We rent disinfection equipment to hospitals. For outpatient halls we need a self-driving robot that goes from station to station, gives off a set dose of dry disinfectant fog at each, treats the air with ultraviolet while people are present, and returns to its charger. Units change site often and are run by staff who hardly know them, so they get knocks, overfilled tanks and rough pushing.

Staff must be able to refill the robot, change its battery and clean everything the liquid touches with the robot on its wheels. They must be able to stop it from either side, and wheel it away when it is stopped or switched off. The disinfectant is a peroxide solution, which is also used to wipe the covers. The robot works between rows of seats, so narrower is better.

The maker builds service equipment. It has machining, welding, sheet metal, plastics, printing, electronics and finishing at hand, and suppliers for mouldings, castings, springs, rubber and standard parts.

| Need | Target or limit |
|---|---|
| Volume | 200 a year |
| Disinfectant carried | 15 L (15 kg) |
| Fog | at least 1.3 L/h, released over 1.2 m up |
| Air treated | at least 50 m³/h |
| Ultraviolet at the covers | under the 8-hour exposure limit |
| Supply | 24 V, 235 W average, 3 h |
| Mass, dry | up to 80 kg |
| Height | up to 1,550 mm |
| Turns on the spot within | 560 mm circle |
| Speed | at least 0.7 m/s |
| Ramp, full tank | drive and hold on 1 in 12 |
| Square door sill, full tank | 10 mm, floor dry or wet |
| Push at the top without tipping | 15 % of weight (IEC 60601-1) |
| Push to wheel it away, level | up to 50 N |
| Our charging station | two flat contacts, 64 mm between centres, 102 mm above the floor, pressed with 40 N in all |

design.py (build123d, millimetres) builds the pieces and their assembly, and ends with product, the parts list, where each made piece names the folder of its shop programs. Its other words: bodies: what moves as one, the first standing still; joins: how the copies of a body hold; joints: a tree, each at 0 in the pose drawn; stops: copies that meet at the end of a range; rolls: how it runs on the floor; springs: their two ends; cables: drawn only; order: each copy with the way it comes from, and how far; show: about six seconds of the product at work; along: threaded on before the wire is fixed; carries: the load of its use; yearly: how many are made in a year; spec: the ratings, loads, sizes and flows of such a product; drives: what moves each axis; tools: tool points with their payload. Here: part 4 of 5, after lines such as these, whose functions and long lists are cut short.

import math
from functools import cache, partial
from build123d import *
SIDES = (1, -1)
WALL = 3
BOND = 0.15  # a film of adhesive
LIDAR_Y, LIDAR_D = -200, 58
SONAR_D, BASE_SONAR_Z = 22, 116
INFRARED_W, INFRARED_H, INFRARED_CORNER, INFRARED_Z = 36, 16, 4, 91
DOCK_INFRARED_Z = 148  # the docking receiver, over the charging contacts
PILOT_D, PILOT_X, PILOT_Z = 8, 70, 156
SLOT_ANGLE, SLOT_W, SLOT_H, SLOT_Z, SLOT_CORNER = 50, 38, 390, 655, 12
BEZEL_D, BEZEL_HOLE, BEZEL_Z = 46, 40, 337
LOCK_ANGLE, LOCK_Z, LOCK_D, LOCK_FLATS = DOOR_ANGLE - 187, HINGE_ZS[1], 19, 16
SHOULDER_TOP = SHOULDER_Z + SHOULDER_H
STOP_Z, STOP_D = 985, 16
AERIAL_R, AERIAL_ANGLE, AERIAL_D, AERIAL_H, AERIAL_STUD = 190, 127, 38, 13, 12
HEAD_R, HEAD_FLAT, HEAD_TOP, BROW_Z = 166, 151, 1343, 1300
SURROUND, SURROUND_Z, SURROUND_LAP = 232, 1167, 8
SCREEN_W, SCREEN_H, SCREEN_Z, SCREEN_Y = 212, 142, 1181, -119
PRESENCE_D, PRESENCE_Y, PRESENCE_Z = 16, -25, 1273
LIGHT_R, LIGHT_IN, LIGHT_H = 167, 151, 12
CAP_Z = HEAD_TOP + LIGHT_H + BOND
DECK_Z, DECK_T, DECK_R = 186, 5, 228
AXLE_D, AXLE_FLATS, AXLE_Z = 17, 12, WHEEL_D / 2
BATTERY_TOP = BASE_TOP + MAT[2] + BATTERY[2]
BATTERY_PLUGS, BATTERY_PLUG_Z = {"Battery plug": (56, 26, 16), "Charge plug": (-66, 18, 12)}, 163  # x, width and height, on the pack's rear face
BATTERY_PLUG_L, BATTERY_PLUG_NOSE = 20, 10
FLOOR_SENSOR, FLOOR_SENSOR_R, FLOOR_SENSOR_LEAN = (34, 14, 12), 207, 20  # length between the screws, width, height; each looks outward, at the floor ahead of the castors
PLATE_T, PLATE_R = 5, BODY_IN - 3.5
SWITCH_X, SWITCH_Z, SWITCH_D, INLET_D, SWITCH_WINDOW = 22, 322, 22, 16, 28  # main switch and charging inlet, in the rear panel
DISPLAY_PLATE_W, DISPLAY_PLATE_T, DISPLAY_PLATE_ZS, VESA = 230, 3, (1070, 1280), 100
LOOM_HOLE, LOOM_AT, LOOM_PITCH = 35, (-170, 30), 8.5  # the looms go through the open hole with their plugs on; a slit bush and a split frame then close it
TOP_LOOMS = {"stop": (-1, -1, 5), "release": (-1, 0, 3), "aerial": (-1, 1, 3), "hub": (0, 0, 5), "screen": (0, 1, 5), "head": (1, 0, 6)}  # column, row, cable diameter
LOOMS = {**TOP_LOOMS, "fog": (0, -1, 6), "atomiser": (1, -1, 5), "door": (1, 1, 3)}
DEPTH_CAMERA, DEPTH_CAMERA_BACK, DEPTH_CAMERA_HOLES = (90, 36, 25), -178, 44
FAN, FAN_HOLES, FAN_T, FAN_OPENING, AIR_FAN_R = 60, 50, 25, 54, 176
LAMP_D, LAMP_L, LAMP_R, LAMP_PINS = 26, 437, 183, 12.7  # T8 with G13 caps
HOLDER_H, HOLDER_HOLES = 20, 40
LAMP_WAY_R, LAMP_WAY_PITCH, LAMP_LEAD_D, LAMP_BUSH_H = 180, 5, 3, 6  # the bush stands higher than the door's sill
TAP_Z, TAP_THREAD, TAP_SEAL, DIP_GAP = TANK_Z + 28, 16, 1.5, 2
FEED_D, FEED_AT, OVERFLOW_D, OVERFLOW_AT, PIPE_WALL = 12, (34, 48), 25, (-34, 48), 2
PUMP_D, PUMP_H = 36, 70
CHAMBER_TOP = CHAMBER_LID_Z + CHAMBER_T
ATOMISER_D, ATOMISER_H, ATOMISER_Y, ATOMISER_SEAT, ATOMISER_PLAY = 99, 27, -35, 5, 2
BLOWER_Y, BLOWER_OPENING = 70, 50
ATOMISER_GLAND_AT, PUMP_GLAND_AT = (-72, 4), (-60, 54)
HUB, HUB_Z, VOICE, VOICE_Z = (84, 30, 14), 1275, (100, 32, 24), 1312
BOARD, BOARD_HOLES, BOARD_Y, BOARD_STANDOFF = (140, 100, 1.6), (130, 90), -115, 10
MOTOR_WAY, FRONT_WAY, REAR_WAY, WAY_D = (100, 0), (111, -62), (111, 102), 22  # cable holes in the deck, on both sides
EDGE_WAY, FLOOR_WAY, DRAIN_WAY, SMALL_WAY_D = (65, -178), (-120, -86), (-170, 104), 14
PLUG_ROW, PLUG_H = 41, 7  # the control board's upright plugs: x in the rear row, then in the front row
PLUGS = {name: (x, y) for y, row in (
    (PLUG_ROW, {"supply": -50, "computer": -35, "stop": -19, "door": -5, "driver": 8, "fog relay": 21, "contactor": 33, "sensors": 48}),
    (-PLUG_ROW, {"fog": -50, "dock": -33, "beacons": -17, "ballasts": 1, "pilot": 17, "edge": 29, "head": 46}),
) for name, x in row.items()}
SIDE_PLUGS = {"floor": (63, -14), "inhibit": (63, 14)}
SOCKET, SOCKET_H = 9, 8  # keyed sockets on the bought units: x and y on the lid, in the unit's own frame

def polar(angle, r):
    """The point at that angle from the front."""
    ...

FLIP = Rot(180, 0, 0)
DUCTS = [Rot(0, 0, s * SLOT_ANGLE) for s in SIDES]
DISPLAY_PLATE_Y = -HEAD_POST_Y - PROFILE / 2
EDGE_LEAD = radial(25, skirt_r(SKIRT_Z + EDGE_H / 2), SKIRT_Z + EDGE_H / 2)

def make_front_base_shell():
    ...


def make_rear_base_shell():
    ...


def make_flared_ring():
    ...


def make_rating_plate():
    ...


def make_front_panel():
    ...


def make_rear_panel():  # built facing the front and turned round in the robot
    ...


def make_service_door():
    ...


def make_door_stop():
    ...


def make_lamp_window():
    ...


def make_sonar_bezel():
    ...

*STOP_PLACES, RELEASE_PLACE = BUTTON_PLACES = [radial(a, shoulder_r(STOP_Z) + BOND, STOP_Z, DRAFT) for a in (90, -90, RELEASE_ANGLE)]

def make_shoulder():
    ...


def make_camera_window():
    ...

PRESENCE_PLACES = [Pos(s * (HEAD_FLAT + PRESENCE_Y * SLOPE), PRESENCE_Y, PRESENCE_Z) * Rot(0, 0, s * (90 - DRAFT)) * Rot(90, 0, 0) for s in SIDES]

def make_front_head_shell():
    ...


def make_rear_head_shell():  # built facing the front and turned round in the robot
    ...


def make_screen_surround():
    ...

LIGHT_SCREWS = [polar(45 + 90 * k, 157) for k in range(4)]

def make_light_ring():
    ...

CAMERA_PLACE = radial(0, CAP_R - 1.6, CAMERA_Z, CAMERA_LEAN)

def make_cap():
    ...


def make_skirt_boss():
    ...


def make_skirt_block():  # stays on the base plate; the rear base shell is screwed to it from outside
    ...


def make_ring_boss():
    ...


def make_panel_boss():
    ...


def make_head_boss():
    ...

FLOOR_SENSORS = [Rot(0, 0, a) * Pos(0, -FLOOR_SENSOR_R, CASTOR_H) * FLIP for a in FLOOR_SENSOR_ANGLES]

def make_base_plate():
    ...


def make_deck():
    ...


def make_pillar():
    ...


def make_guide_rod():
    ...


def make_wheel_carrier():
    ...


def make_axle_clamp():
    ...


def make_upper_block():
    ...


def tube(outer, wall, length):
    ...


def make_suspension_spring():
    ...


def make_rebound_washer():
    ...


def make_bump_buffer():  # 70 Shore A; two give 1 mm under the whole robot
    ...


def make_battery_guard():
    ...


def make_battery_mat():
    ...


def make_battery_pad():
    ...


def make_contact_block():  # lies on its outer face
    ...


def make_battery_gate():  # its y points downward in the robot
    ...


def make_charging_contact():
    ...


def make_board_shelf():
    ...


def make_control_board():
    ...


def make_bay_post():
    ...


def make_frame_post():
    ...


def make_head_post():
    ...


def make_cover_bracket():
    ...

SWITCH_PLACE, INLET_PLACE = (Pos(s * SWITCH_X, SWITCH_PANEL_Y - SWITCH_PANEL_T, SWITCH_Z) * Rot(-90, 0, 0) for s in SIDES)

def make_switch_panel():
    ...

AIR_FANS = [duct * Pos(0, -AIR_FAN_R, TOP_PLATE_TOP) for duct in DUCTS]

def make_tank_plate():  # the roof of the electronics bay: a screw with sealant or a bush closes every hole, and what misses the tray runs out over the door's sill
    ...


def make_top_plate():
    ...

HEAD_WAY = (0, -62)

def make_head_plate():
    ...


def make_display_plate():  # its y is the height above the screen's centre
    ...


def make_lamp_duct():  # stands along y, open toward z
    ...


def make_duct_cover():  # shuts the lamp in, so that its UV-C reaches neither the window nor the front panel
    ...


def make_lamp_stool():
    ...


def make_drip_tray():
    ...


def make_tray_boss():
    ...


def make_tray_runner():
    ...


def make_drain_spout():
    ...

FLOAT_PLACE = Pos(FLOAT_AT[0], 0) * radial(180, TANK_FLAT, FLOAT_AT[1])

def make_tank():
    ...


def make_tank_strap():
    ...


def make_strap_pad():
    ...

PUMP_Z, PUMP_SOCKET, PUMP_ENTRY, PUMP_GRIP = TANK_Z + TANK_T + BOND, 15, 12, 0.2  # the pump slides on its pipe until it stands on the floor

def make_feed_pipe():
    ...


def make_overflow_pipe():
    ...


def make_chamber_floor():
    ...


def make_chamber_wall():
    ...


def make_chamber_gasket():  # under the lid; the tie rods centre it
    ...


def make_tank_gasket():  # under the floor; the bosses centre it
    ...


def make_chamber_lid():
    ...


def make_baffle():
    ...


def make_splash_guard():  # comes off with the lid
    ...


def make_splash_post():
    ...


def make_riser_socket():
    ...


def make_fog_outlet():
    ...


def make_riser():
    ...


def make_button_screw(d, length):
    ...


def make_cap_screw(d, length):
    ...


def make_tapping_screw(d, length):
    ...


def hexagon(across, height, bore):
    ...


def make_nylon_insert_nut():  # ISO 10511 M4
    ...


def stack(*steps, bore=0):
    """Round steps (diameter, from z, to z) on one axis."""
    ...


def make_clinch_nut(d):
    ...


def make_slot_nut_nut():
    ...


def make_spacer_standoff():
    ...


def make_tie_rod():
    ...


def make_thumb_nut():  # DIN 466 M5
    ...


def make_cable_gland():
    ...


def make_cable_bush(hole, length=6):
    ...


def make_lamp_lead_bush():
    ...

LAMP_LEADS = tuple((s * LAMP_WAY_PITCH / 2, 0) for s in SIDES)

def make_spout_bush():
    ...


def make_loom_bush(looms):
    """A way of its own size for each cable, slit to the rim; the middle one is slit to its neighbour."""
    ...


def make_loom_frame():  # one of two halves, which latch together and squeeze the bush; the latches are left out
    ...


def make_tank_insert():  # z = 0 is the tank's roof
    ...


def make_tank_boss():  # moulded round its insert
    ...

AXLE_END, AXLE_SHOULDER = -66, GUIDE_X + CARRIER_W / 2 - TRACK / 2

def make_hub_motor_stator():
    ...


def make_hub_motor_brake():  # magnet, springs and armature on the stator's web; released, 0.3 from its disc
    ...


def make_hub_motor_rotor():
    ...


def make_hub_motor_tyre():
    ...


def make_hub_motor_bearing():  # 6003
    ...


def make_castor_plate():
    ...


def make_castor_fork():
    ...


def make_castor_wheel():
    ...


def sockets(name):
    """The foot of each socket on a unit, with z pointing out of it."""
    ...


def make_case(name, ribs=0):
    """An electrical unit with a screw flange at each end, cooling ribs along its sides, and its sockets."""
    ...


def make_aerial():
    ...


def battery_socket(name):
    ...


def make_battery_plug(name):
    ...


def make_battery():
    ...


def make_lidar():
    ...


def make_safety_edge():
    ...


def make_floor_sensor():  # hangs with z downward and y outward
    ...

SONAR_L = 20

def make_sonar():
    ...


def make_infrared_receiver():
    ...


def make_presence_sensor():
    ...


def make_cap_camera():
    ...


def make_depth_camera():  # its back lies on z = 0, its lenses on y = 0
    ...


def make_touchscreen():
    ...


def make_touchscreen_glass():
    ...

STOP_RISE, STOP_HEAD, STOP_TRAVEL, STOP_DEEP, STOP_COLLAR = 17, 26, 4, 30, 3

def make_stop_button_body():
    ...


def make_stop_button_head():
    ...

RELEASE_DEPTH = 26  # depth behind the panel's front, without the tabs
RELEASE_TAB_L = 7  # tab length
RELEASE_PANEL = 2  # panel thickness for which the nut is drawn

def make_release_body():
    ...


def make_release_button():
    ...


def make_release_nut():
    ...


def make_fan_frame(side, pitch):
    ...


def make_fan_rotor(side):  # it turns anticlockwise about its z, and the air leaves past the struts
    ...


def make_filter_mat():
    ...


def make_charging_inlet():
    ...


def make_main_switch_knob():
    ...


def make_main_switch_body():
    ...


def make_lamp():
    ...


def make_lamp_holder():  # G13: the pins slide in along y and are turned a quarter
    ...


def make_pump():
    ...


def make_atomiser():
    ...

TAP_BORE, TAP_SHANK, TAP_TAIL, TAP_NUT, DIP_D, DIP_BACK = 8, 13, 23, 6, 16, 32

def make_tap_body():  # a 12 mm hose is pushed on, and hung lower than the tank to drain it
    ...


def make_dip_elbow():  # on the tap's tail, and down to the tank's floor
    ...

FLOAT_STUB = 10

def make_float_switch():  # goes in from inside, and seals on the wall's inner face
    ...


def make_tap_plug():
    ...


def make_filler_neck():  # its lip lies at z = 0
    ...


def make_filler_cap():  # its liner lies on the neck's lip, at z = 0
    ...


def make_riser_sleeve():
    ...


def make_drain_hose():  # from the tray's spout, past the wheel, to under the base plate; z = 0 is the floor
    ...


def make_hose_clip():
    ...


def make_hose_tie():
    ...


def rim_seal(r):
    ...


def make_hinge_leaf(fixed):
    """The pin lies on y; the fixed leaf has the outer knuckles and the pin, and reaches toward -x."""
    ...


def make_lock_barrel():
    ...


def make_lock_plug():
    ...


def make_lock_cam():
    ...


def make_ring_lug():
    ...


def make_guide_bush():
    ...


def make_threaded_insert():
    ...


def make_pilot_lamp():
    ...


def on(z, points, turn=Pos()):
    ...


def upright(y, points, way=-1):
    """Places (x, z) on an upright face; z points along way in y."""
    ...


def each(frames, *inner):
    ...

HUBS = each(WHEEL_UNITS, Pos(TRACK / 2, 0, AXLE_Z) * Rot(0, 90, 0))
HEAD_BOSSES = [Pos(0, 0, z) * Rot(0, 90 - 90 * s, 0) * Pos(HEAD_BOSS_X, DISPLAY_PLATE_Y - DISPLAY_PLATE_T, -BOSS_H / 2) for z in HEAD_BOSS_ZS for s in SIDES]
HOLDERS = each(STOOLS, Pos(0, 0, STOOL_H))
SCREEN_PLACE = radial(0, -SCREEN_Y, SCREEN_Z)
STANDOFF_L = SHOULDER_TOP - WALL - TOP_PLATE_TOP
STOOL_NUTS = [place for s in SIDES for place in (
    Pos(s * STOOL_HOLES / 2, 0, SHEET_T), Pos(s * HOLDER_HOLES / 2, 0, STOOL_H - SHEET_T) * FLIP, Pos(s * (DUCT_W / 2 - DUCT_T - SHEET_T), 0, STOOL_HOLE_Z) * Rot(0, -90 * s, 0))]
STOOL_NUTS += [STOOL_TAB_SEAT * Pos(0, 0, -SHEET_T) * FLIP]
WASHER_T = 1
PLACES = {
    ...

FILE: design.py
    "Stop button body": STOP_PLACES,
    "Stop button head": STOP_PLACES,
    "Stop button nut": each(STOP_PLACES, Pos(0, 0, -WALL - BOND - 0.25) * FLIP),
    "Release button body": [RELEASE_PLACE],
    "Release button key": [RELEASE_PLACE],
    "Release button nut": [RELEASE_PLACE * Pos(0, 0, RELEASE_PANEL - WALL - BOND - 0.25)],
    "Display plate": upright(DISPLAY_PLATE_Y, [(0, SCREEN_Z)]),
    "Front head shell": [Pos(0, 0, SHOULDER_TOP)],
    "Rear head shell": [Rot(0, 0, 180) * Pos(0, 0, SHOULDER_TOP)],
    "Head boss": HEAD_BOSSES,
    "Screen surround": [Pos(0, 0, SURROUND_Z)],
    "Touchscreen": [SCREEN_PLACE],
    "Touchscreen glass": [SCREEN_PLACE],
    "Presence sensor": PRESENCE_PLACES,
    "Presence sensor nut": each(PRESENCE_PLACES, Pos(0, 0, -WALL) * FLIP),
    "Light ring": [Pos(0, 0, HEAD_TOP)],
    "LED strip": [Pos(0, 0, HEAD_TOP + 2)],
    "Light ring screw": on(HEAD_TOP - PLATE_T, LIGHT_SCREWS, FLIP),
    "Cap": [Pos(0, 0, CAP_Z)],
    "Cap camera": [CAMERA_PLACE],
}


def copies(name, piece):
    return [place * piece for place in PLACES[name]]


# ---------------------------------------------------------------- cables

BEND = 3.1  # radius of every bend, in cable diameters
POWER, SIGNAL, LOOM, PTFE = "red rubber", "grey rubber", "black rubber", "white plastic"


def at(place, z=0, x=0, y=0):
    return tuple((place * Pos(x, y, z)).position)


def socket_of(name, key, copy=0):
    return PLACES[name][copy] * sockets(name)[key] * Pos(0, 0, SOCKET_H)


def plug(key, x=0):
    return PLACES["Control board"][0] * Pos(*{**PLUGS, **SIDE_PLUGS}[key], BOARD[2] + PLUG_H) * Pos(x, 0)


def rise(place, z):
    return [at(place), (*at(place)[:2], z)]


def fall(place, z):
    return rise(place, z)[::-1]


def leave(place, reach, x=0):
    return [at(place, 0, x), at(place, reach, x)]


def enter(place, reach, x=0):
    return leave(place, reach, x)[::-1]


def shaft(hole, offset, z0, z1, side=1):
    """Straight up or down through a hole in a plate."""
    return [(side * (hole[0] + offset[0]), hole[1] + offset[1], z) for z in (z0, z1)]


def back(name, copy, depth):
    return PLACES[name][copy] * Pos(0, 0, -depth) * FLIP


def lead(d, finish, *corners, carrier=None):
    """A cable along straight runs with round bends; on a wheel carrier, its lower end moves with it."""
    corners = [Vector(p) for p in corners]
    runs = [(b - a).normalized() for a, b in zip(corners, corners[1:])]
    through = [(corners[0], runs[0])]
    for corner, before, after in zip(corners[1:], runs, runs[1:]):
        tangent = BEND * d * math.tan(math.radians(before.get_angle(after)) / 2)
        through += [(corner - before * tangent, before), (corner + after * tangent, after)]
    through.append((corners[-1], runs[-1]))
    through = [(p, v) for (p, v), (q, _) in zip(through, [*through[1:], (Vector(), 0)]) if (p - q).length > 1]
    body = lambda p: carrier if carrier and p.Z < BATTERY_TOP - 45 else "frame"
    return {"d": d, "finish": finish, "through": [[body(p), [round(c, 2) for c in p], [round(c, 4) for c in v]] for p, v in through]}


def twin(*corners):
    """A red and a black wire side by side."""
    corners, apart = [Vector(p) for p in corners], Vector(0.8, -0.8, 0.8)
    ends = [(a - b).normalized() for a, b in (corners[:2], corners[-2:])]
    shifts = [apart - ends[0] * apart.dot(ends[0]), *[apart] * (len(corners) - 2), apart - ends[1] * apart.dot(ends[1])]
    return [lead(1.8, finish, *(p + shift * s for p, shift in zip(corners, shifts))) for finish, s in zip((POWER, LOOM), SIDES)]


def arch(d, finish, start, end, z):
    return lead(d, finish, *rise(start, z), *fall(end, z))


def loom(name, z0, z1):
    """Straight up through its way in the loom bushes."""
    column, row, _ = LOOMS[name]
    return shaft(LOOM_AT, (column * LOOM_PITCH, row * LOOM_PITCH), z0, z1)


def pack_lead(name, side):
    """Where a lead leaves the side of its plug on the battery."""
    return battery_socket(name) * Pos(side * BATTERY_PLUGS[name][1] / 2, 0, BATTERY_PLUG_L / 2) * Rot(0, 90 * side, 0)


def power_cables():
    switch_in, switch_out = (SWITCH_PLACE * Pos(s * 9, 0, -30) * FLIP for s in SIDES)
    driver, fuse, contactor, converter, diode = (partial(socket_of, name) for name in ("Motor driver", "Fuse block", "Contactor", "Converter", "Charge diode"))
    release = partial(socket_of, "Release relay")
    lugs = [place * Pos(0, 20, 3) for place in PLACES["Ring lug"]]
    return [
        lead(6.5, POWER, *leave(pack_lead("Battery plug", 1), 62), (138, 130, BATTERY_PLUG_Z), *shaft(REAR_WAY, (0, -3), BATTERY_PLUG_Z, SWITCH_Z), *enter(switch_in, 45)),
        lead(6.5, POWER, *leave(switch_out, 45), *fall(fuse("supply"), SWITCH_Z)),
        arch(6.5, POWER, fuse("drives"), contactor("in"), 266),
        arch(6.5, POWER, contactor("out"), driver("supply"), 266),
        *(lead(6, LOOM, *rise(driver(side), 252), *shaft(MOTOR_WAY, (0, 0), 252, 168, s), (s * 100, 40, 142), (s * 95, 0, 115), (s * 95, 0, AXLE_Z), at(hub, AXLE_END), carrier=side + " carrier")
          for side, s, hub in zip(("left", "right"), SIDES, HUBS)),
        arch(5, POWER, fuse("board"), plug("supply"), 292),
        lead(5, POWER, *rise(fuse("converter"), 272), (-130, -30, 272), *fall(converter("in"), 272)),
        lead(5, POWER, *rise(converter("out"), 250), (-90, -110, 262), (-90, -42, 262), *enter(socket_of("Computer", "power"), 18)),
        lead(3.5, POWER, *rise(converter("router"), 240), (-136, -30, 240), (-84, 30, 240), (-84, 118, 240), (90, 118, 252), *fall(socket_of("Router", "power"), 252)),
        lead(4, POWER, *rise(lugs[0], 150), (-106, 200, 150), *shaft(REAR_WAY, (-5, 4), 150, 250, -1), *fall(diode("plus"), 250)),
        lead(4, LOOM, *rise(lugs[1], 143), (-115, 196, 143), *shaft(REAR_WAY, (4, 5), 143, 262, -1), (-132, 140, 262), *fall(diode("minus"), 262)),
        lead(5, POWER, *leave(pack_lead("Charge plug", -1), 22), (-95, 115, BATTERY_PLUG_Z), *shaft(REAR_WAY, (-4, -5), BATTERY_PLUG_Z, 276, -1), *fall(diode("battery"), 276)),
        lead(5, POWER, *leave(INLET_PLACE * Pos(0, 0, -10) * FLIP, 39), *fall(diode("inlet"), SWITCH_Z)),
        lead(3, POWER, *leave(switch_in * Pos(0, 9), 14), *fall(release("battery"), at(switch_in, y=9)[2])),
        arch(3, POWER, release("brakes"), driver("release"), 246),
    ]


def base_cables():
    front, rear, bezel = ([back("Sonar", k + j, SONAR_L) for j in (0, 1)] for k in (0, 2, 4))
    lidar, edge = Pos(0, LIDAR_Y + LIDAR_D / 2, 92) * Rot(-90, 0, 0), EDGE_LEAD * FLIP
    return [
        lead(4, SIGNAL, *rise(plug("computer"), 286), (-40, -45, 286), *enter(socket_of("Computer", "bus"), 15)),
        arch(4, SIGNAL, plug("driver"), socket_of("Motor driver", "bus"), 286),
        arch(3, SIGNAL, plug("contactor"), socket_of("Contactor", "coil"), 284),
        lead(3, SIGNAL, *rise(plug("fog relay"), 282), (16, 110, 282), *fall(socket_of("Fog relay", "coil"), 282)),
        lead(3, SIGNAL, *rise(plug("dock"), 284), (-62, -110, 284), (-66, 60, 284), (-58, 118, 284), *fall(socket_of("Charge diode", "sense"), 284)),
        lead(5, "blue rubber", *leave(lidar, 40), (104, -105, 92), *shaft(FRONT_WAY, (-4, 4), 92, 262), (40, -42, 262), *enter(socket_of("Computer", "lidar"), 18)),
        lead(4, "blue rubber", *leave(socket_of("Computer", "router"), 15), (22, -45, 274), (26, 104, 274), *fall(socket_of("Router", "network"), 274)),
        lead(3, SIGNAL, at(back("Infrared receiver", 0, 9), x=-17.5), (-44, -231, INFRARED_Z), *shaft(FRONT_WAY, (-4, 4), INFRARED_Z, 314, -1), *fall(plug("beacons", -3), 314)),
        lead(3, SIGNAL, *leave(back("Infrared receiver", 1, 9), 12), (60, 212, DOCK_INFRARED_Z), (104, 184, DOCK_INFRARED_Z), *shaft(REAR_WAY, (-4, 5), DOCK_INFRARED_Z, 304), (96, -110, 304), *fall(plug("beacons", 3), 304)),
        lead(3, SIGNAL, *leave(edge, 20), *shaft(EDGE_WAY, (0, 0), at(edge)[2], 88), (125, -100, 84), *shaft(FRONT_WAY, (5, 4), 84, 314), *fall(plug("edge"), 314)),
        *twin(*leave(back("Pilot lamp", 0, 8) * Pos(PILOT_D / 2, 0) * Rot(0, 90, 0), 20), *shaft(FRONT_WAY, (-4, -5), PILOT_Z, 296), (60, -120, 296), *fall(plug("pilot"), 296)),
        lead(3, SIGNAL, *leave(INLET_PLACE * Pos(0, -4.2, -10) * FLIP, 30), (-26, 60, 322), (40, 20, 318), *fall(plug("inhibit"), 318)),
        # the sensor bus runs from one unit to the next
        arch(4, SIGNAL, plug("sensors"), socket_of("Inertial sensor", "in"), 286),
        lead(4, SIGNAL, *rise(socket_of("Inertial sensor", "out"), 250), (*at(bezel[0], 40, -5)[:2], 320), *enter(bezel[0], 24, -5)),
        lead(4, SIGNAL, *leave(bezel[0], 30, 5), *shaft(FRONT_WAY, (5, -4), BEZEL_Z, BASE_SONAR_Z), *enter(front[0], 25, 5)),
        lead(4, SIGNAL, *leave(front[0], 55, -5), *enter(front[1], 55, 5)),
        lead(4, SIGNAL, *leave(front[1], 25, -5), *shaft(FRONT_WAY, (5, -4), BASE_SONAR_Z, BEZEL_Z, -1), *enter(bezel[1], 30, -5)),
        lead(4, SIGNAL, *leave(bezel[1], 50, 5), (-116, -34, 286), *shaft(REAR_WAY, (5, -4), 286, 130, -1), *enter(rear[1], 25, 5)),
        lead(4, SIGNAL, *leave(rear[1], 20, -5), (-100, 160, 130), (-100, 194, 136), (100, 194, 136), (100, 160, 130), *enter(rear[0], 20)),
    ]


def floor_cables():
    """The second leg of the sensor bus, clipped under the base plate."""
    ends = [[place * Pos(s * 5, -FLOOR_SENSOR[1] / 2, FLOOR_SENSOR[2] / 2) * Rot(90, 0, 0) for s in SIDES[::-1]] for place in FLOOR_SENSORS]
    z = at(ends[0][0])[2]
    feed = [*rise(plug("floor"), 322), *shaft(FRONT_WAY, (-4, -5), 322, 104, -1), *shaft(FLOOR_WAY, (0, 0), 92, z), *enter(ends[0][0], 30)]
    between = [[], [], [], [(70, -70, z), (70, 110, z)], []]
    return [lead(3, SIGNAL, *feed)] + [lead(3, SIGNAL, *leave(a[1], 36), *via, *enter(b[0], 36)) for a, b, via in zip(ends, ends[1:], between)]


def lamp_cables(k):
    s, duct, ballast = SIDES[k], DUCTS[k], partial(socket_of, "Lamp ballast", copy=k)
    cables = [arch(4, POWER, plug("ballasts", 4 * s), ballast("supply"), 326)]
    for holder, (x, _) in zip(HOLDERS[2 * k:], LAMP_LEADS):
        z, end, low = at(holder, HOLDER_H / 2)[2], math.sqrt(15**2 - x**2), 350 + s * x
        way = [at(duct, height, x, -r) for r, height in ((LAMP_WAY_R, low), (LAMP_WAY_R, 386), (150, 412), (150, z), (LAMP_R - end, z))]
        cables.append(lead(LAMP_LEAD_D, PTFE, *rise(ballast("lamp") * Pos(0, x), low), (s * 182 - x, -76, low), *way))
    return cables


def fog_cables():
    junction, relay = partial(socket_of, "Junction box"), partial(socket_of, "Fog relay")
    pump = Pos(*FEED_AT, PUMP_Z + PUMP_H - PUMP_SOCKET - 2) * Pos(-13, 0)
    atomiser = PLACES["Atomiser"][0] * Pos(0, 0, 16) * Rot(0, 0, 61.5) * Pos(0, ATOMISER_D / 2) * Rot(-90, 0, 0)
    return [
        arch(5, POWER, socket_of("Fuse block", "fog"), relay("in"), 262),
        lead(5, POWER, *rise(relay("out"), 298), (-84, 10, 298), (-140, 8, 298), *loom("atomiser", 298, 860), *fall(junction(3), 900)),
        lead(6, LOOM, *rise(plug("fog"), 346), (-130, -10, 346), *loom("fog", 346, 840), *fall(junction(1), 900)),
        lead(3.5, LOOM, *rise(junction(4), 916), (*PUMP_GLAND_AT, 916), (*PUMP_GLAND_AT, 850), (*OVERFLOW_AT, 826), (*OVERFLOW_AT, 560), *fall(pump, 480)),
        lead(4, POWER, *rise(junction(2), 914), (*ATOMISER_GLAND_AT, 914), (*ATOMISER_GLAND_AT, at(atomiser)[2]), at(atomiser)),
        lead(3.5, SIGNAL, *rise(junction(5), 906), (-112, 104, 890), (-60, 146, 876), (-60, 146, 520), *enter(FLOAT_PLACE * Pos(0, 0, FLOAT_STUB), 24)),
        *twin(*rise(junction(6), 920), (-84, 70, 900), *enter(Pos(0.2 - FAN / 2, BLOWER_Y, CHAMBER_TOP + 12) * Rot(0, -90, 0), 16)),
    ]


def head_cables():
    hub, junction, stops = partial(socket_of, "USB hub"), partial(socket_of, "Junction box", copy=1), [back("Stop button body", k, STOP_DEEP) for k in (0, 1)]
    tabs = back("Release button body", 0, RELEASE_DEPTH + RELEASE_TAB_L)
    display = lambda x, z: Pos(x, DISPLAY_PLATE_Y - DISPLAY_PLATE_T, z) * Rot(-90, 0, 0)
    fans = [fan * Pos(-s * (FAN / 2 - 0.2), 0, 12) * Rot(0, -90 * s, 0) for fan, s in zip(AIR_FANS, SIDES)]
    return [
        lead(3, SIGNAL, *rise(plug("door"), 356), (-80, 70, 356), (-130, 62, 356), *loom("door", 356, 922), (-130, 66, 922), (-100, 150, 922), *fall(socket_of("Door switch", "contact"), 922)),
        lead(5, "yellow rubber", *rise(plug("stop"), 316), (-150, -4, 316), *loom("stop", 316, 1008), (-136, -58, 1008), *enter(stops[1], 52, 3)),
        lead(5, "yellow rubber", *leave(stops[1], 70, -3), (-60, 44, 1005), (60, 50, 1005), *enter(stops[0], 40)),
        lead(5, LOOM, *leave(socket_of("Computer", "hub"), 22), (-26, -38, 334), (-100, 18, 334), *loom("hub", 334, 1006), (-70, 10, 1006), (-70, 10, 1120), *enter(hub("uplink"), 50)),
        lead(5, LOOM, *leave(socket_of("Computer", "screen"), 30), (-12, -30, 308), *loom("screen", 308, 1012), (-84, 24, 1012), (-84, 24, 1100), (-50, -44, 1150), *enter(display(-8, SCREEN_Z), 40)),
        lead(6, LOOM, *rise(plug("head"), 350), (0, -10, 350), (-128, 22, 350), *loom("head", 350, 994), (-110, -20, 994), (-70, -50, 1010), *fall(junction(2), 1010)),
        lead(3, LOOM, *rise(socket_of("Router", "aerial"), 342), (-120, 84, 342), (-180, 64, 342), *loom("aerial", 342, 985), (-160, 100, 985), (-100, 162, 985), (100, 162, 985), *fall(PLACES["Aerial"][0] * Pos(0, 0, -14), 985)),
        lead(3, SIGNAL, *rise(socket_of("Release relay", "button"), 328), (-110, 92, 328), (-196, 66, 328), *loom("release", 328, 992), (-176, 104, 992), (-104, 172, 992), at(tabs, 18, 16)),
        *(lead(1.4, finish, at(tabs, 18 + 0.75 * s, 16), at(tabs, 18 + 0.75 * s, -4 * s), at(tabs, 0, -4 * s)) for finish, s in zip((POWER, LOOM), SIDES)),  # its two cores, each to a tab
        *(cable for fan, s, k in zip(fans, SIDES, (5, 1)) for cable in twin(*rise(junction(k), 998), (s * 76, -104, 998), *enter(fan, 24))),
        lead(4, LOOM, *rise(hub("depth"), 992), *enter(Pos(0, DEPTH_CAMERA_BACK, 992) * Rot(-90, 0, 0), 30)),
        lead(3, LOOM, *rise(hub("voice"), VOICE_Z), at(display(0, VOICE_Z))),
        lead(3, LOOM, *leave(hub("camera"), 10), *shaft(HEAD_WAY, (4, 0), 1328, 1362), *enter(back("Cap camera", 0, 26), 25)),
        lead(3, LOOM, *rise(junction(3), 1100), (14, -56, 1160), (14, -56, 1250), *shaft(HEAD_WAY, (-4, 0), 1310, 1353), (*polar(-30, LIGHT_IN - 1.5), 1353)),
        *(lead(3, SIGNAL, *rise(junction(way), 1060), (s * 70, -22, 1240), *enter(back("Presence sensor", k, 16), 40)) for k, (way, s) in enumerate(zip((6, 4), SIDES))),
    ]

def gauge_cable():
    """From the signal pins of the pack's load plug to the computer."""
    start = pack_lead("Battery plug", 1) * Pos(6, 4)
    z = at(start)[2]
    return lead(3, SIGNAL, *leave(start, 43), *shaft(REAR_WAY, (1, 7), z, 276), (134, 92, 276), (112, -20, 276), (54, -38, 276), *enter(socket_of("Computer", "gauge"), 14))


def cables():
    return power_cables() + base_cables() + floor_cables() + lamp_cables(0) + lamp_cables(1) + fog_cables() + head_cables() + [gauge_cable()]


if __name__ == "__main__":
    assembly = Compound(children=[
        *copies("Base plate", make_base_plate()),  # Base plate
        *copies("Castor plate", make_castor_plate()),  # Castor plate
        *copies("Castor fork", make_castor_fork()),  # Castor fork
        *copies("Castor wheel", make_castor_wheel()),  # Castor wheel
        *copies("Castor screw", make_button_screw(6, 8)),  # Castor screw
        *copies("Pillar", make_pillar()),  # Pillar
        *copies("Guide rod", make_guide_rod()),  # Guide rod
        *copies("Base screw", make_cap_screw(6, 25)),  # Base screw
        *copies("Rebound washer", make_rebound_washer()),  # Rebound washer
        *copies("Bump buffer", make_bump_buffer()),  # Bump buffer
        *copies("Wheel carrier", make_wheel_carrier()),  # Wheel carrier
        *copies("Guide bush", make_guide_bush()),  # Guide bush
        *copies("Hub motor stator", make_hub_motor_stator()),  # Hub motor stator
        *copies("Hub motor brake", make_hub_motor_brake()),  # Hub motor brake
        *copies("Hub motor rotor", make_hub_motor_rotor()),  # Hub motor rotor
        *copies("Hub motor tyre", make_hub_motor_tyre()),  # Hub motor tyre
        *copies("Hub motor bearing", make_hub_motor_bearing()),  # Hub motor bearing
        *copies("Axle clamp", make_axle_clamp()),  # Axle clamp
        *copies("Clamp screw", make_cap_screw(5, 30)),  # Clamp screw
        *copies("Suspension spring", make_suspension_spring()),  # Suspension spring
        *copies("Upper block", make_upper_block()),  # Upper block
        *copies("Guide screw", make_cap_screw(6, 20)),  # Guide screw
        *copies("Battery mat", make_battery_mat()),  # Battery mat
        *copies("Battery", make_battery()),  # Battery
        *copies("Battery plug", make_battery_plug("Battery plug")),  # Battery plug
        *copies("Charge plug", make_battery_plug("Charge plug")),  # Charge plug
        *copies("Battery gate", make_battery_gate()),  # Battery gate
        *copies("Gate screw", make_button_screw(4, 8)),  # Gate screw
        *copies("Battery guard", make_battery_guard()),  # Battery guard
        *copies("Battery pad", make_battery_pad()),  # Battery pad
        *copies("Guard nut", make_clinch_nut(4)),  # Guard nut
        *copies("Guard screw", make_button_screw(4, 16)),  # Guard screw
        *copies("Contact block", make_contact_block()),  # Contact block
        *copies("Charging contact", make_charging_contact()),  # Charging contact
        *copies("Ring lug", make_ring_lug()),  # Ring lug
        *copies("Contact screw", make_button_screw(5, 8)),  # Contact screw
        *copies("Contact block screw", make_button_screw(4, 12)),  # Contact block screw
        *copies("Floor sensor", make_floor_sensor()),  # Floor sensor
        *copies("Floor sensor screw", make_button_screw(4, 8)),  # Floor sensor screw
        *copies("Lidar", make_lidar()),  # Lidar
        *copies("Underside screw", make_button_screw(4, 16)),  # Underside screw
        *copies("Deck", make_deck()),  # Deck
        *copies("Deck seal", rim_seal(DECK_R)),  # Deck seal
        *copies("Deck screw", make_cap_screw(6, 20)),  # Deck screw
        *copies("Front base shell", make_front_base_shell()),  # Front base shell
        *copies("Rear base shell", make_rear_base_shell()),  # Rear base shell
        *copies("Skirt boss", make_skirt_boss()),  # Skirt boss
        *copies("Skirt block", make_skirt_block()),  # Skirt block
        *copies("Skirt block screw", make_button_screw(4, 20)),  # Skirt block screw
        *copies("Skirt screw", make_button_screw(4, 8)),  # Skirt screw
        *copies("Threaded insert", make_threaded_insert()),  # Threaded insert
        *copies("Safety edge", make_safety_edge()),  # Safety edge
        *copies("Sonar", make_sonar()),  # Sonar
        *copies("Infrared receiver", make_infrared_receiver()),  # Infrared receiver
        *copies("Pilot lamp", make_pilot_lamp()),  # Pilot lamp
        *copies("Flared ring", make_flared_ring()),  # Flared ring
        *copies("Ring boss", make_ring_boss()),  # Ring boss
        *copies("Ring screw", make_button_screw(4, 12)),  # Ring screw
        *copies("Rating plate", make_rating_plate()),  # Rating plate
        *copies("Rating plate screw", make_tapping_screw(2.2, 6.5)),  # Rating plate screw
        *copies("Bay post", make_bay_post()),  # Bay post
        *copies("Frame post", make_frame_post()),  # Frame post
        *copies("Head post", make_head_post()),  # Head post
        *copies("Post screw", make_cap_screw(5, 20)),  # Post screw
        *copies("Slot nut", make_slot_nut_nut()),  # Slot nut
        *copies("Slot screw", make_button_screw(5, 8)),  # Slot screw
        *copies("Tank plate", make_tank_plate()),  # Tank plate
        *copies("Top plate", make_top_plate()),  # Top plate
        *copies("Plate seal", rim_seal(PLATE_R)),  # Plate seal
        *copies("Head plate", make_head_plate()),  # Head plate
        *copies("Cover bracket", make_cover_bracket()),  # Cover bracket
        *copies("Bracket nut", make_clinch_nut(4)),  # Bracket nut
        *copies("Bracket screw", make_button_screw(4, 8)),  # Bracket screw
        *copies("Foot screw", make_button_screw(4, 10)),  # Foot screw
        *copies("Motor driver", make_case("Motor driver", ribs=12)),  # Motor driver
        *copies("Computer", make_case("Computer", ribs=10)),  # Computer
        *copies("Fuse block", make_case("Fuse block")),  # Fuse block
        *copies("Contactor", make_case("Contactor")),  # Contactor
        *copies("Converter", make_case("Converter", ribs=4)),  # Converter
        *copies("Inertial sensor", make_case("Inertial sensor")),  # Inertial sensor
        *copies("Charge diode", make_case("Charge diode", ribs=4)),  # Charge diode
        *copies("Fog relay", make_case("Fog relay")),  # Fog relay
        *copies("Release relay", make_case("Release relay")),  # Release relay
        *copies("Lamp ballast", make_case("Lamp ballast")),  # Lamp ballast
        *copies("Unit screw", make_button_screw(4, 8)),  # Unit screw
        *copies("Board shelf", make_board_shelf()),  # Board shelf
        *copies("Shelf screw", make_button_screw(4, 8)),  # Shelf screw
        *copies("Board standoff", make_spacer_standoff()),  # Board standoff
        *copies("Board screw", make_button_screw(3, 6)),  # Board screw
        *copies("Control board", make_control_board()),  # Control board
        *copies("Switch panel", make_switch_panel()),  # Switch panel
        *copies("Switch panel screw", make_button_screw(4, 8)),  # Switch panel screw
        *copies("Main switch body", make_main_switch_body()),  # Main switch body
        *copies("Main switch knob", make_main_switch_knob()),  # Main switch knob
        *copies("Main switch nut", hexagon(28, 5, SWITCH_D)),  # Main switch nut
        *copies("Charging inlet", make_charging_inlet()),  # Charging inlet
        *copies("Charging inlet nut", hexagon(19, 3, INLET_D)),  # Charging inlet nut
        *copies("Door switch", make_case("Door switch")),  # Door switch
        *copies("Junction box", make_case("Junction box")),  # Junction box
        *copies("Router", make_case("Router")),  # Router
        *copies("USB hub", make_case("USB hub")),  # USB hub
        *copies("Voice module", make_case("Voice module")),  # Voice module
        *copies("Module screw", make_button_screw(4, 8)),  # Module screw
        *copies("Module nut", make_clinch_nut(4)),  # Module nut
        *copies("Small bush", make_cable_bush(SMALL_WAY_D)),  # Small bush
        *copies("Cable bush", make_cable_bush(WAY_D)),  # Cable bush
        *copies("Loom bush", make_loom_bush(LOOMS)),  # Loom bush
        *copies("Top loom bush", make_loom_bush(TOP_LOOMS)),  # Top loom bush
        *copies("Loom frame", make_loom_frame()),  # Loom frame
        *copies("Loom frame screw", make_button_screw(4, 8)),  # Loom frame screw
        *copies("Spout bush", make_spout_bush()),  # Spout bush
        *copies("Lamp lead bush", make_lamp_lead_bush()),  # Lamp lead bush
        *copies("Air fan frame", make_fan_frame(FAN, FAN_HOLES)),  # Air fan frame
        *copies("Air fan rotor", make_fan_rotor(FAN)),  # Air fan rotor
        *copies("Filter mat", make_filter_mat()),  # Filter mat
        *copies("Fan screw", make_button_screw(4, 30)),  # Fan screw
        *copies("Lamp duct", make_lamp_duct()),  # Lamp duct
        *copies("Duct cover", make_duct_cover()),  # Duct cover
        *copies("Duct cover screw", make_button_screw(4, 8)),  # Duct cover screw
        *copies("Lamp stool", make_lamp_stool()),  # Lamp stool
        *copies("Stool nut", make_clinch_nut(4)),  # Stool nut
        *copies("Lamp holder", make_lamp_holder()),  # Lamp holder
        *copies("Holder screw", make_button_screw(4, 8)),  # Holder screw
        *copies("Duct screw", make_button_screw(4, 8)),  # Duct screw
        *copies("Stool screw", make_button_screw(4, 10)),  # Stool screw
        *copies("Ultraviolet lamp", make_lamp()),  # Ultraviolet lamp
        *copies("Drip tray", make_drip_tray()),  # Drip tray
        *copies("Tray boss", make_tray_boss()),  # Tray boss
        *copies("Tray runner", make_tray_runner()),  # Tray runner
        *copies("Drain spout", make_drain_spout()),  # Drain spout
        *copies("Tank", make_tank()),  # Tank
        *copies("Tank boss", make_tank_boss()),  # Tank boss
        *copies("Tank insert", make_tank_insert()),  # Tank insert
        *copies("Drain hose", make_drain_hose()),  # Drain hose
        *copies("Hose tie", make_hose_tie()),  # Hose tie
        *copies("Tank strap", make_tank_strap()),  # Tank strap
        *copies("Strap pad", make_strap_pad()),  # Strap pad
        *copies("Strap screw", make_button_screw(4, 20)),  # Strap screw
        *copies("Feed pipe", make_feed_pipe()),  # Feed pipe
        *copies("Overflow pipe", make_overflow_pipe()),  # Overflow pipe
        *copies("Pump", make_pump()),  # Pump
        *copies("Float switch", make_float_switch()),  # Float switch
        *copies("Float switch seal", tube(24, 4, TAP_SEAL)),  # Float switch seal
        *copies("Float switch nut", hexagon(22, TAP_NUT, TAP_THREAD)),  # Float switch nut
        *copies("Cable gland", make_cable_gland()),  # Cable gland
        *copies("Drain tap body", make_tap_body()),  # Drain tap body
        *copies("Drain tap plug", make_tap_plug()),  # Drain tap plug
        *copies("Drain tap seal", tube(24, 4, TAP_SEAL)),  # Drain tap seal
        *copies("Drain tap nut", hexagon(22, TAP_NUT, TAP_THREAD)),  # Drain tap nut
        *copies("Dip elbow", make_dip_elbow()),  # Dip elbow
        *copies("Riser sleeve", make_riser_sleeve()),  # Riser sleeve
        *copies("Hose clip", make_hose_clip()),  # Hose clip
        *copies("Filler neck", make_filler_neck()),  # Filler neck
        *copies("Filler cap", make_filler_cap()),  # Filler cap
        *copies("Chamber floor", make_chamber_floor()),  # Chamber floor
        *copies("Chamber wall", make_chamber_wall()),  # Chamber wall
        *copies("Tank gasket", make_tank_gasket()),  # Tank gasket
        *copies("Chamber gasket", make_chamber_gasket()),  # Chamber gasket
        *copies("Chamber lid", make_chamber_lid()),  # Chamber lid
        *copies("Baffle", make_baffle()),  # Baffle
        *copies("Splash guard", make_splash_guard()),  # Splash guard
        *copies("Splash post", make_splash_post()),  # Splash post
        *copies("Tie rod", make_tie_rod()),  # Tie rod
        *copies("Chamber washer", tube(10, 2.35, WASHER_T)),  # Chamber washer
        *copies("Chamber nut", hexagon(8, 4.7, 5)),  # Chamber nut
        *copies("Thumb nut", make_thumb_nut()),  # Thumb nut
        *copies("Atomiser", make_atomiser()),  # Atomiser
        *copies("Blower frame", make_fan_frame(FAN, FAN_HOLES)),  # Blower frame
        *copies("Blower rotor", make_fan_rotor(FAN)),  # Blower rotor
        *copies("Blower screw", make_button_screw(4, 35)),  # Blower screw
        *copies("Riser socket", make_riser_socket()),  # Riser socket
        *copies("Riser", make_riser()),  # Riser
        *copies("Fog outlet", make_fog_outlet()),  # Fog outlet
        *copies("Front panel", make_front_panel()),  # Front panel
        *copies("Lamp window", make_lamp_window()),  # Lamp window
        *copies("Sonar bezel", make_sonar_bezel()),  # Sonar bezel
        *copies("Panel boss", make_panel_boss()),  # Panel boss
        *copies("Hidden screw", make_button_screw(4, 8)),  # Hidden screw
        *copies("Rear panel", make_rear_panel()),  # Rear panel
        *copies("Cover screw", make_button_screw(4, 8)),  # Cover screw
        *copies("Service door", make_service_door()),  # Service door
        *copies("Door stop", make_door_stop()),  # Door stop
        *copies("Door magnet", stack((10, 0, 3))),  # Door magnet
        *copies("Hinge fixed leaf", make_hinge_leaf(True)),  # Hinge fixed leaf
        *copies("Hinge moving leaf", make_hinge_leaf(False)),  # Hinge moving leaf
        *copies("Hinge screw", make_button_screw(4, 12)),  # Hinge screw
        *copies("Hinge nut", make_nylon_insert_nut()),  # Hinge nut
        *copies("Lock barrel", make_lock_barrel()),  # Lock barrel
        *copies("Lock plug", make_lock_plug()),  # Lock plug
        *copies("Lock cam", make_lock_cam()),  # Lock cam
        *copies("Cam screw", make_button_screw(4, 6)),  # Cam screw
        *copies("Lock nut", hexagon(22, 3, LOCK_D)),  # Lock nut
        *copies("Shoulder", make_shoulder()),  # Shoulder
        *copies("Shoulder standoff", hexagon(8, STANDOFF_L, 4)),  # Shoulder standoff
        *copies("Standoff screw", make_button_screw(4, 12)),  # Standoff screw
        *copies("Aerial", make_aerial()),  # Aerial
        *copies("Aerial nut", hexagon(17, 4, AERIAL_STUD)),  # Aerial nut
        *copies("Camera window", make_camera_window()),  # Camera window
        *copies("Depth camera", make_depth_camera()),  # Depth camera
        *copies("Stop button body", make_stop_button_body()),  # Stop button body
        *copies("Stop button head", make_stop_button_head()),  # Stop button head
        *copies("Stop button nut", hexagon(19, 4, STOP_D)),  # Stop button nut
        *copies("Release button body", make_release_body()),  # Release button body
        *copies("Release button key", make_release_button()),  # Release button key
        *copies("Release button nut", make_release_nut()),  # Release button nut
        *copies("Display plate", make_display_plate()),  # Display plate
        *copies("Front head shell", make_front_head_shell()),  # Front head shell
        *copies("Rear head shell", make_rear_head_shell()),  # Rear head shell
        *copies("Head boss", make_head_boss()),  # Head boss
        *copies("Screen surround", make_screen_surround()),  # Screen surround
        *copies("Touchscreen", make_touchscreen()),  # Touchscreen
        *copies("Touchscreen glass", make_touchscreen_glass()),  # Touchscreen glass
        *copies("Presence sensor", make_presence_sensor()),  # Presence sensor
        *copies("Presence sensor nut", hexagon(19, 4, PRESENCE_D)),  # Presence sensor nut
        *copies("Light ring", make_light_ring()),  # Light ring
        *copies("LED strip", tube(2 * LIGHT_IN, 1.5, LIGHT_H - 2)),  # LED strip
        *copies("Light ring screw", make_button_screw(4, 16)),  # Light ring screw
        *copies("Cap", make_cap()),  # Cap
        *copies("Cap camera", make_cap_camera()),  # Cap camera
    ])


def each_of(name, *part):
    """The copies of a piece, or a slice of them."""
    names = [f"{name}-{k + 1}" for k in range(len(PLACES[name]))]
    return names[slice(*part)] if part else names


def place_of(copy):
    name, _, number = copy.lstrip("@").rpartition("-")
    return PLACES[name][int(number) - 1]


def point(place, x=0, y=0, z=0):
    return [round(v, 3) for v in (place * Pos(x, y, z)).position]


def way(place, x=0, y=0, z=1):
    return [round(v, 5) for v in (place * Pos(x, y, z)).position - place.position]


def made(name, material, finish, **more):
    return {name: {"folder": name.lower().replace(" ", "_"), "material": material, "finish": finish, **more}}


def bought(name, sold_as, material, finish, grams, *threads, **more):
    return {name: {"bought": sold_as, "material": material, "finish": finish, "grams": grams, **({"threads": list(threads)} if threads else {}), **more}}


def standard(sold_as, *names, **more):
    return {name: {"bought": sold_as, **more} for name in names}


def thread(male, d, pitch, z0, z1, x=0, y=0):
    return {"male": male, "d": d, "pitch": pitch, "from": [x, y, z0], "to": [x, y, z1]}


def pairs(first, second, kind):
    """Joins copy by copy; a single second copy takes all of the first."""
    return [[a, second[k * len(second) // len(first)], kind] for k, a in enumerate(first)]


ABOVE, BELOW, FRONT, REAR = [0, 0, 1], [0, 0, -1], [0, -1, 0], [0, 1, 0]


def put(names, side=None, travel=None):
    names = [names] if isinstance(names, str) else names
    return [{"put": names, **({"from": side, "travel": travel} if side else {})}]


def fit(names, travel=45, sign=1):
    """Each copy goes in along its own axis; those that come from one side share a step."""
    steps = {}
    for copy in [names] if isinstance(names, str) else names:
        steps.setdefault(tuple(way(place_of(copy), z=sign)), []).append(copy)
    return [{"put": group, "from": list(side), "travel": travel} for side, group in steps.items()]


def unit(names, side, travel):
    return put([f"{name}-1" for name in names], side, travel)


def group(name, steps, side, travel):
    return [{"group": name, "steps": steps}, *put("@" + name, side, travel)]


def built(name, *part):
    """Copies that were made up aside, each as a group of its own name."""
    return ["@" + copy for copy in each_of(name, *part)]


def outward(angle):
    return [round(v, 5) for v in (*polar(angle, 1), 0)]


def bond(names, angles, travel=60):
    """Pieces that are laid against the inside of a round cover."""
    return [step for copy, a in zip(names, angles) for step in put(copy, outward(a + 180), travel)]


def wheel_unit(k, side):
    half = lambda name: each_of(name, k * len(PLACES[name]) // 2, (k + 1) * len(PLACES[name]) // 2)
    motor = [copy for part in ("stator", "brake", "rotor", "tyre", "bearing") for copy in half("Hub motor " + part)]
    steps = put(half("Wheel carrier")) + fit(half("Guide bush"), sign=-1) + put(motor, BELOW, 150) + put(half("Axle clamp"), BELOW, 100) + fit(half("Clamp screw"), 100)
    block = put(half("Upper block")) + put(half("Bump buffer"), BELOW, 30)
    return group(side + " wheel unit", steps, ABOVE, 200) + put(half("Suspension spring"), ABOVE, 120) + group(side + " upper block", block, ABOVE, 80) + fit(half("Guide screw"))


def lamp_duct(k, side):
    half = lambda name: each_of(name, k * len(PLACES[name]) // 2, (k + 1) * len(PLACES[name]) // 2)
    out, steps = outward(SIDES[k] * SLOT_ANGLE), put(half("Lamp duct"))
    for j, stool in enumerate(half("Lamp stool")):
        nuts = half("Stool nut")[j * len(STOOL_NUTS):(j + 1) * len(STOOL_NUTS)]
        held = put(stool) + fit(nuts, 10) + fit(half("Lamp holder")[j]) + fit(half("Holder screw")[2 * j:2 * j + 2])
        steps += group(f"{side} stool {j + 1}", held, out, 70)
    steps += fit(half("Duct screw"))
    cover = put(half("Duct cover"), out, 40) + fit(half("Duct cover screw"))
    turn = {"at": point(place_of(half("Ultraviolet lamp")[0])), "axis": ABOVE, "angle": 90}
    return group(side + " duct", steps, out, 120) + fit(half("Stool screw")) + [{"put": half("Ultraviolet lamp"), "from": out, "travel": 80, "turn": turn}] + cover


def loom_entry(bush, k):
    """Closed round the looms, once these are through."""
    return fit(bush) + [step for half in each_of("Loom frame", 2 * k, 2 * k + 2) for step in fit(half, 20)] + fit(each_of("Loom frame screw", 2 * k, 2 * k + 2))


def inserts(bosses, first):
    """Each boss gets its insert before it is bonded in."""
    return [{"group": boss, "steps": put(boss) + fit(f"Threaded insert-{first + k}", 15)} for k, boss in enumerate(bosses)]


def bosses(names, first, angles):
    return inserts(names, first) + bond(["@" + name for name in names], angles)


WHITE, PAINT = "#f0f1ee paint", "dark grey paint"
STEEL, SHEET, ALU, STAINLESS, WETTED = "mild steel S235", "aluminium 5052-H32", "aluminium 6061-T6", "stainless steel 304", "stainless steel 316"
CASTOR, HUB_MOTOR = "swivel castor, top plate 60 x 60, 50 x 20 rubber, 40 kg", "brushless hub motor 6.5 inch, 24 V 200 W, 4 N m, with Hall sensors, 1024-line encoder and spring-applied brake 6 N m"
STOP_BUTTON, MAIN_SWITCH = "emergency stop button 16 mm, 26 mm low head, twist release, 2 NC", "battery main switch 48 V 50 A, two poles, rotary, 22 mm"
AIR_FAN_UNIT, BLOWER_UNIT = "axial fan with brushless motor, 60 x 60 x 25, 24 V, 65 m3/h, 135 Pa, 5 W, sealed IP68", "axial fan with brushless motor, 60 x 60 x 25, 24 V, 38 m3/h, 2 W, sealed IP68"
SCREEN_UNIT, PRESENCE_UNIT = "touchscreen 8.6 inch, 1280 x 800, 12 V 8 W, USB-C, VESA 100", "passive infrared presence sensor M16, 5 V, open collector"
DOOR_HINGE, DOOR_LOCK, TAP_UNIT = "surface hinge 40 x 42, zinc die-cast", "cam lock 19 x 16, cranked cam 33, keyed alike", "drain tap 12 mm, quarter turn, polypropylene, M16 with seal, back nut and dip elbow"
INLET_UNIT, AERIAL_UNIT = "charging inlet, circular connector 16 mm, 3 poles, 10 A, the third a drive inhibit", "Wi-Fi and 4G puck aerial 38 mm, M12 stud"
FLOAT_UNIT = "side-mount float switch M16, polypropylene, reed contact 24 V 0.5 A, with seal and nut"
RELEASE_UNIT, TANK_BOSS_UNIT = "panel push button 16 mm, momentary, flush, 3 A", "spin-weld tank boss 14 x 13, blind, with moulded-in headed insert M5"
SIDE_NAMES, CORNERS = ("left", "right"), ("front", "front left", "front right", "rear", "rear left", "rear right")

pieces = {}
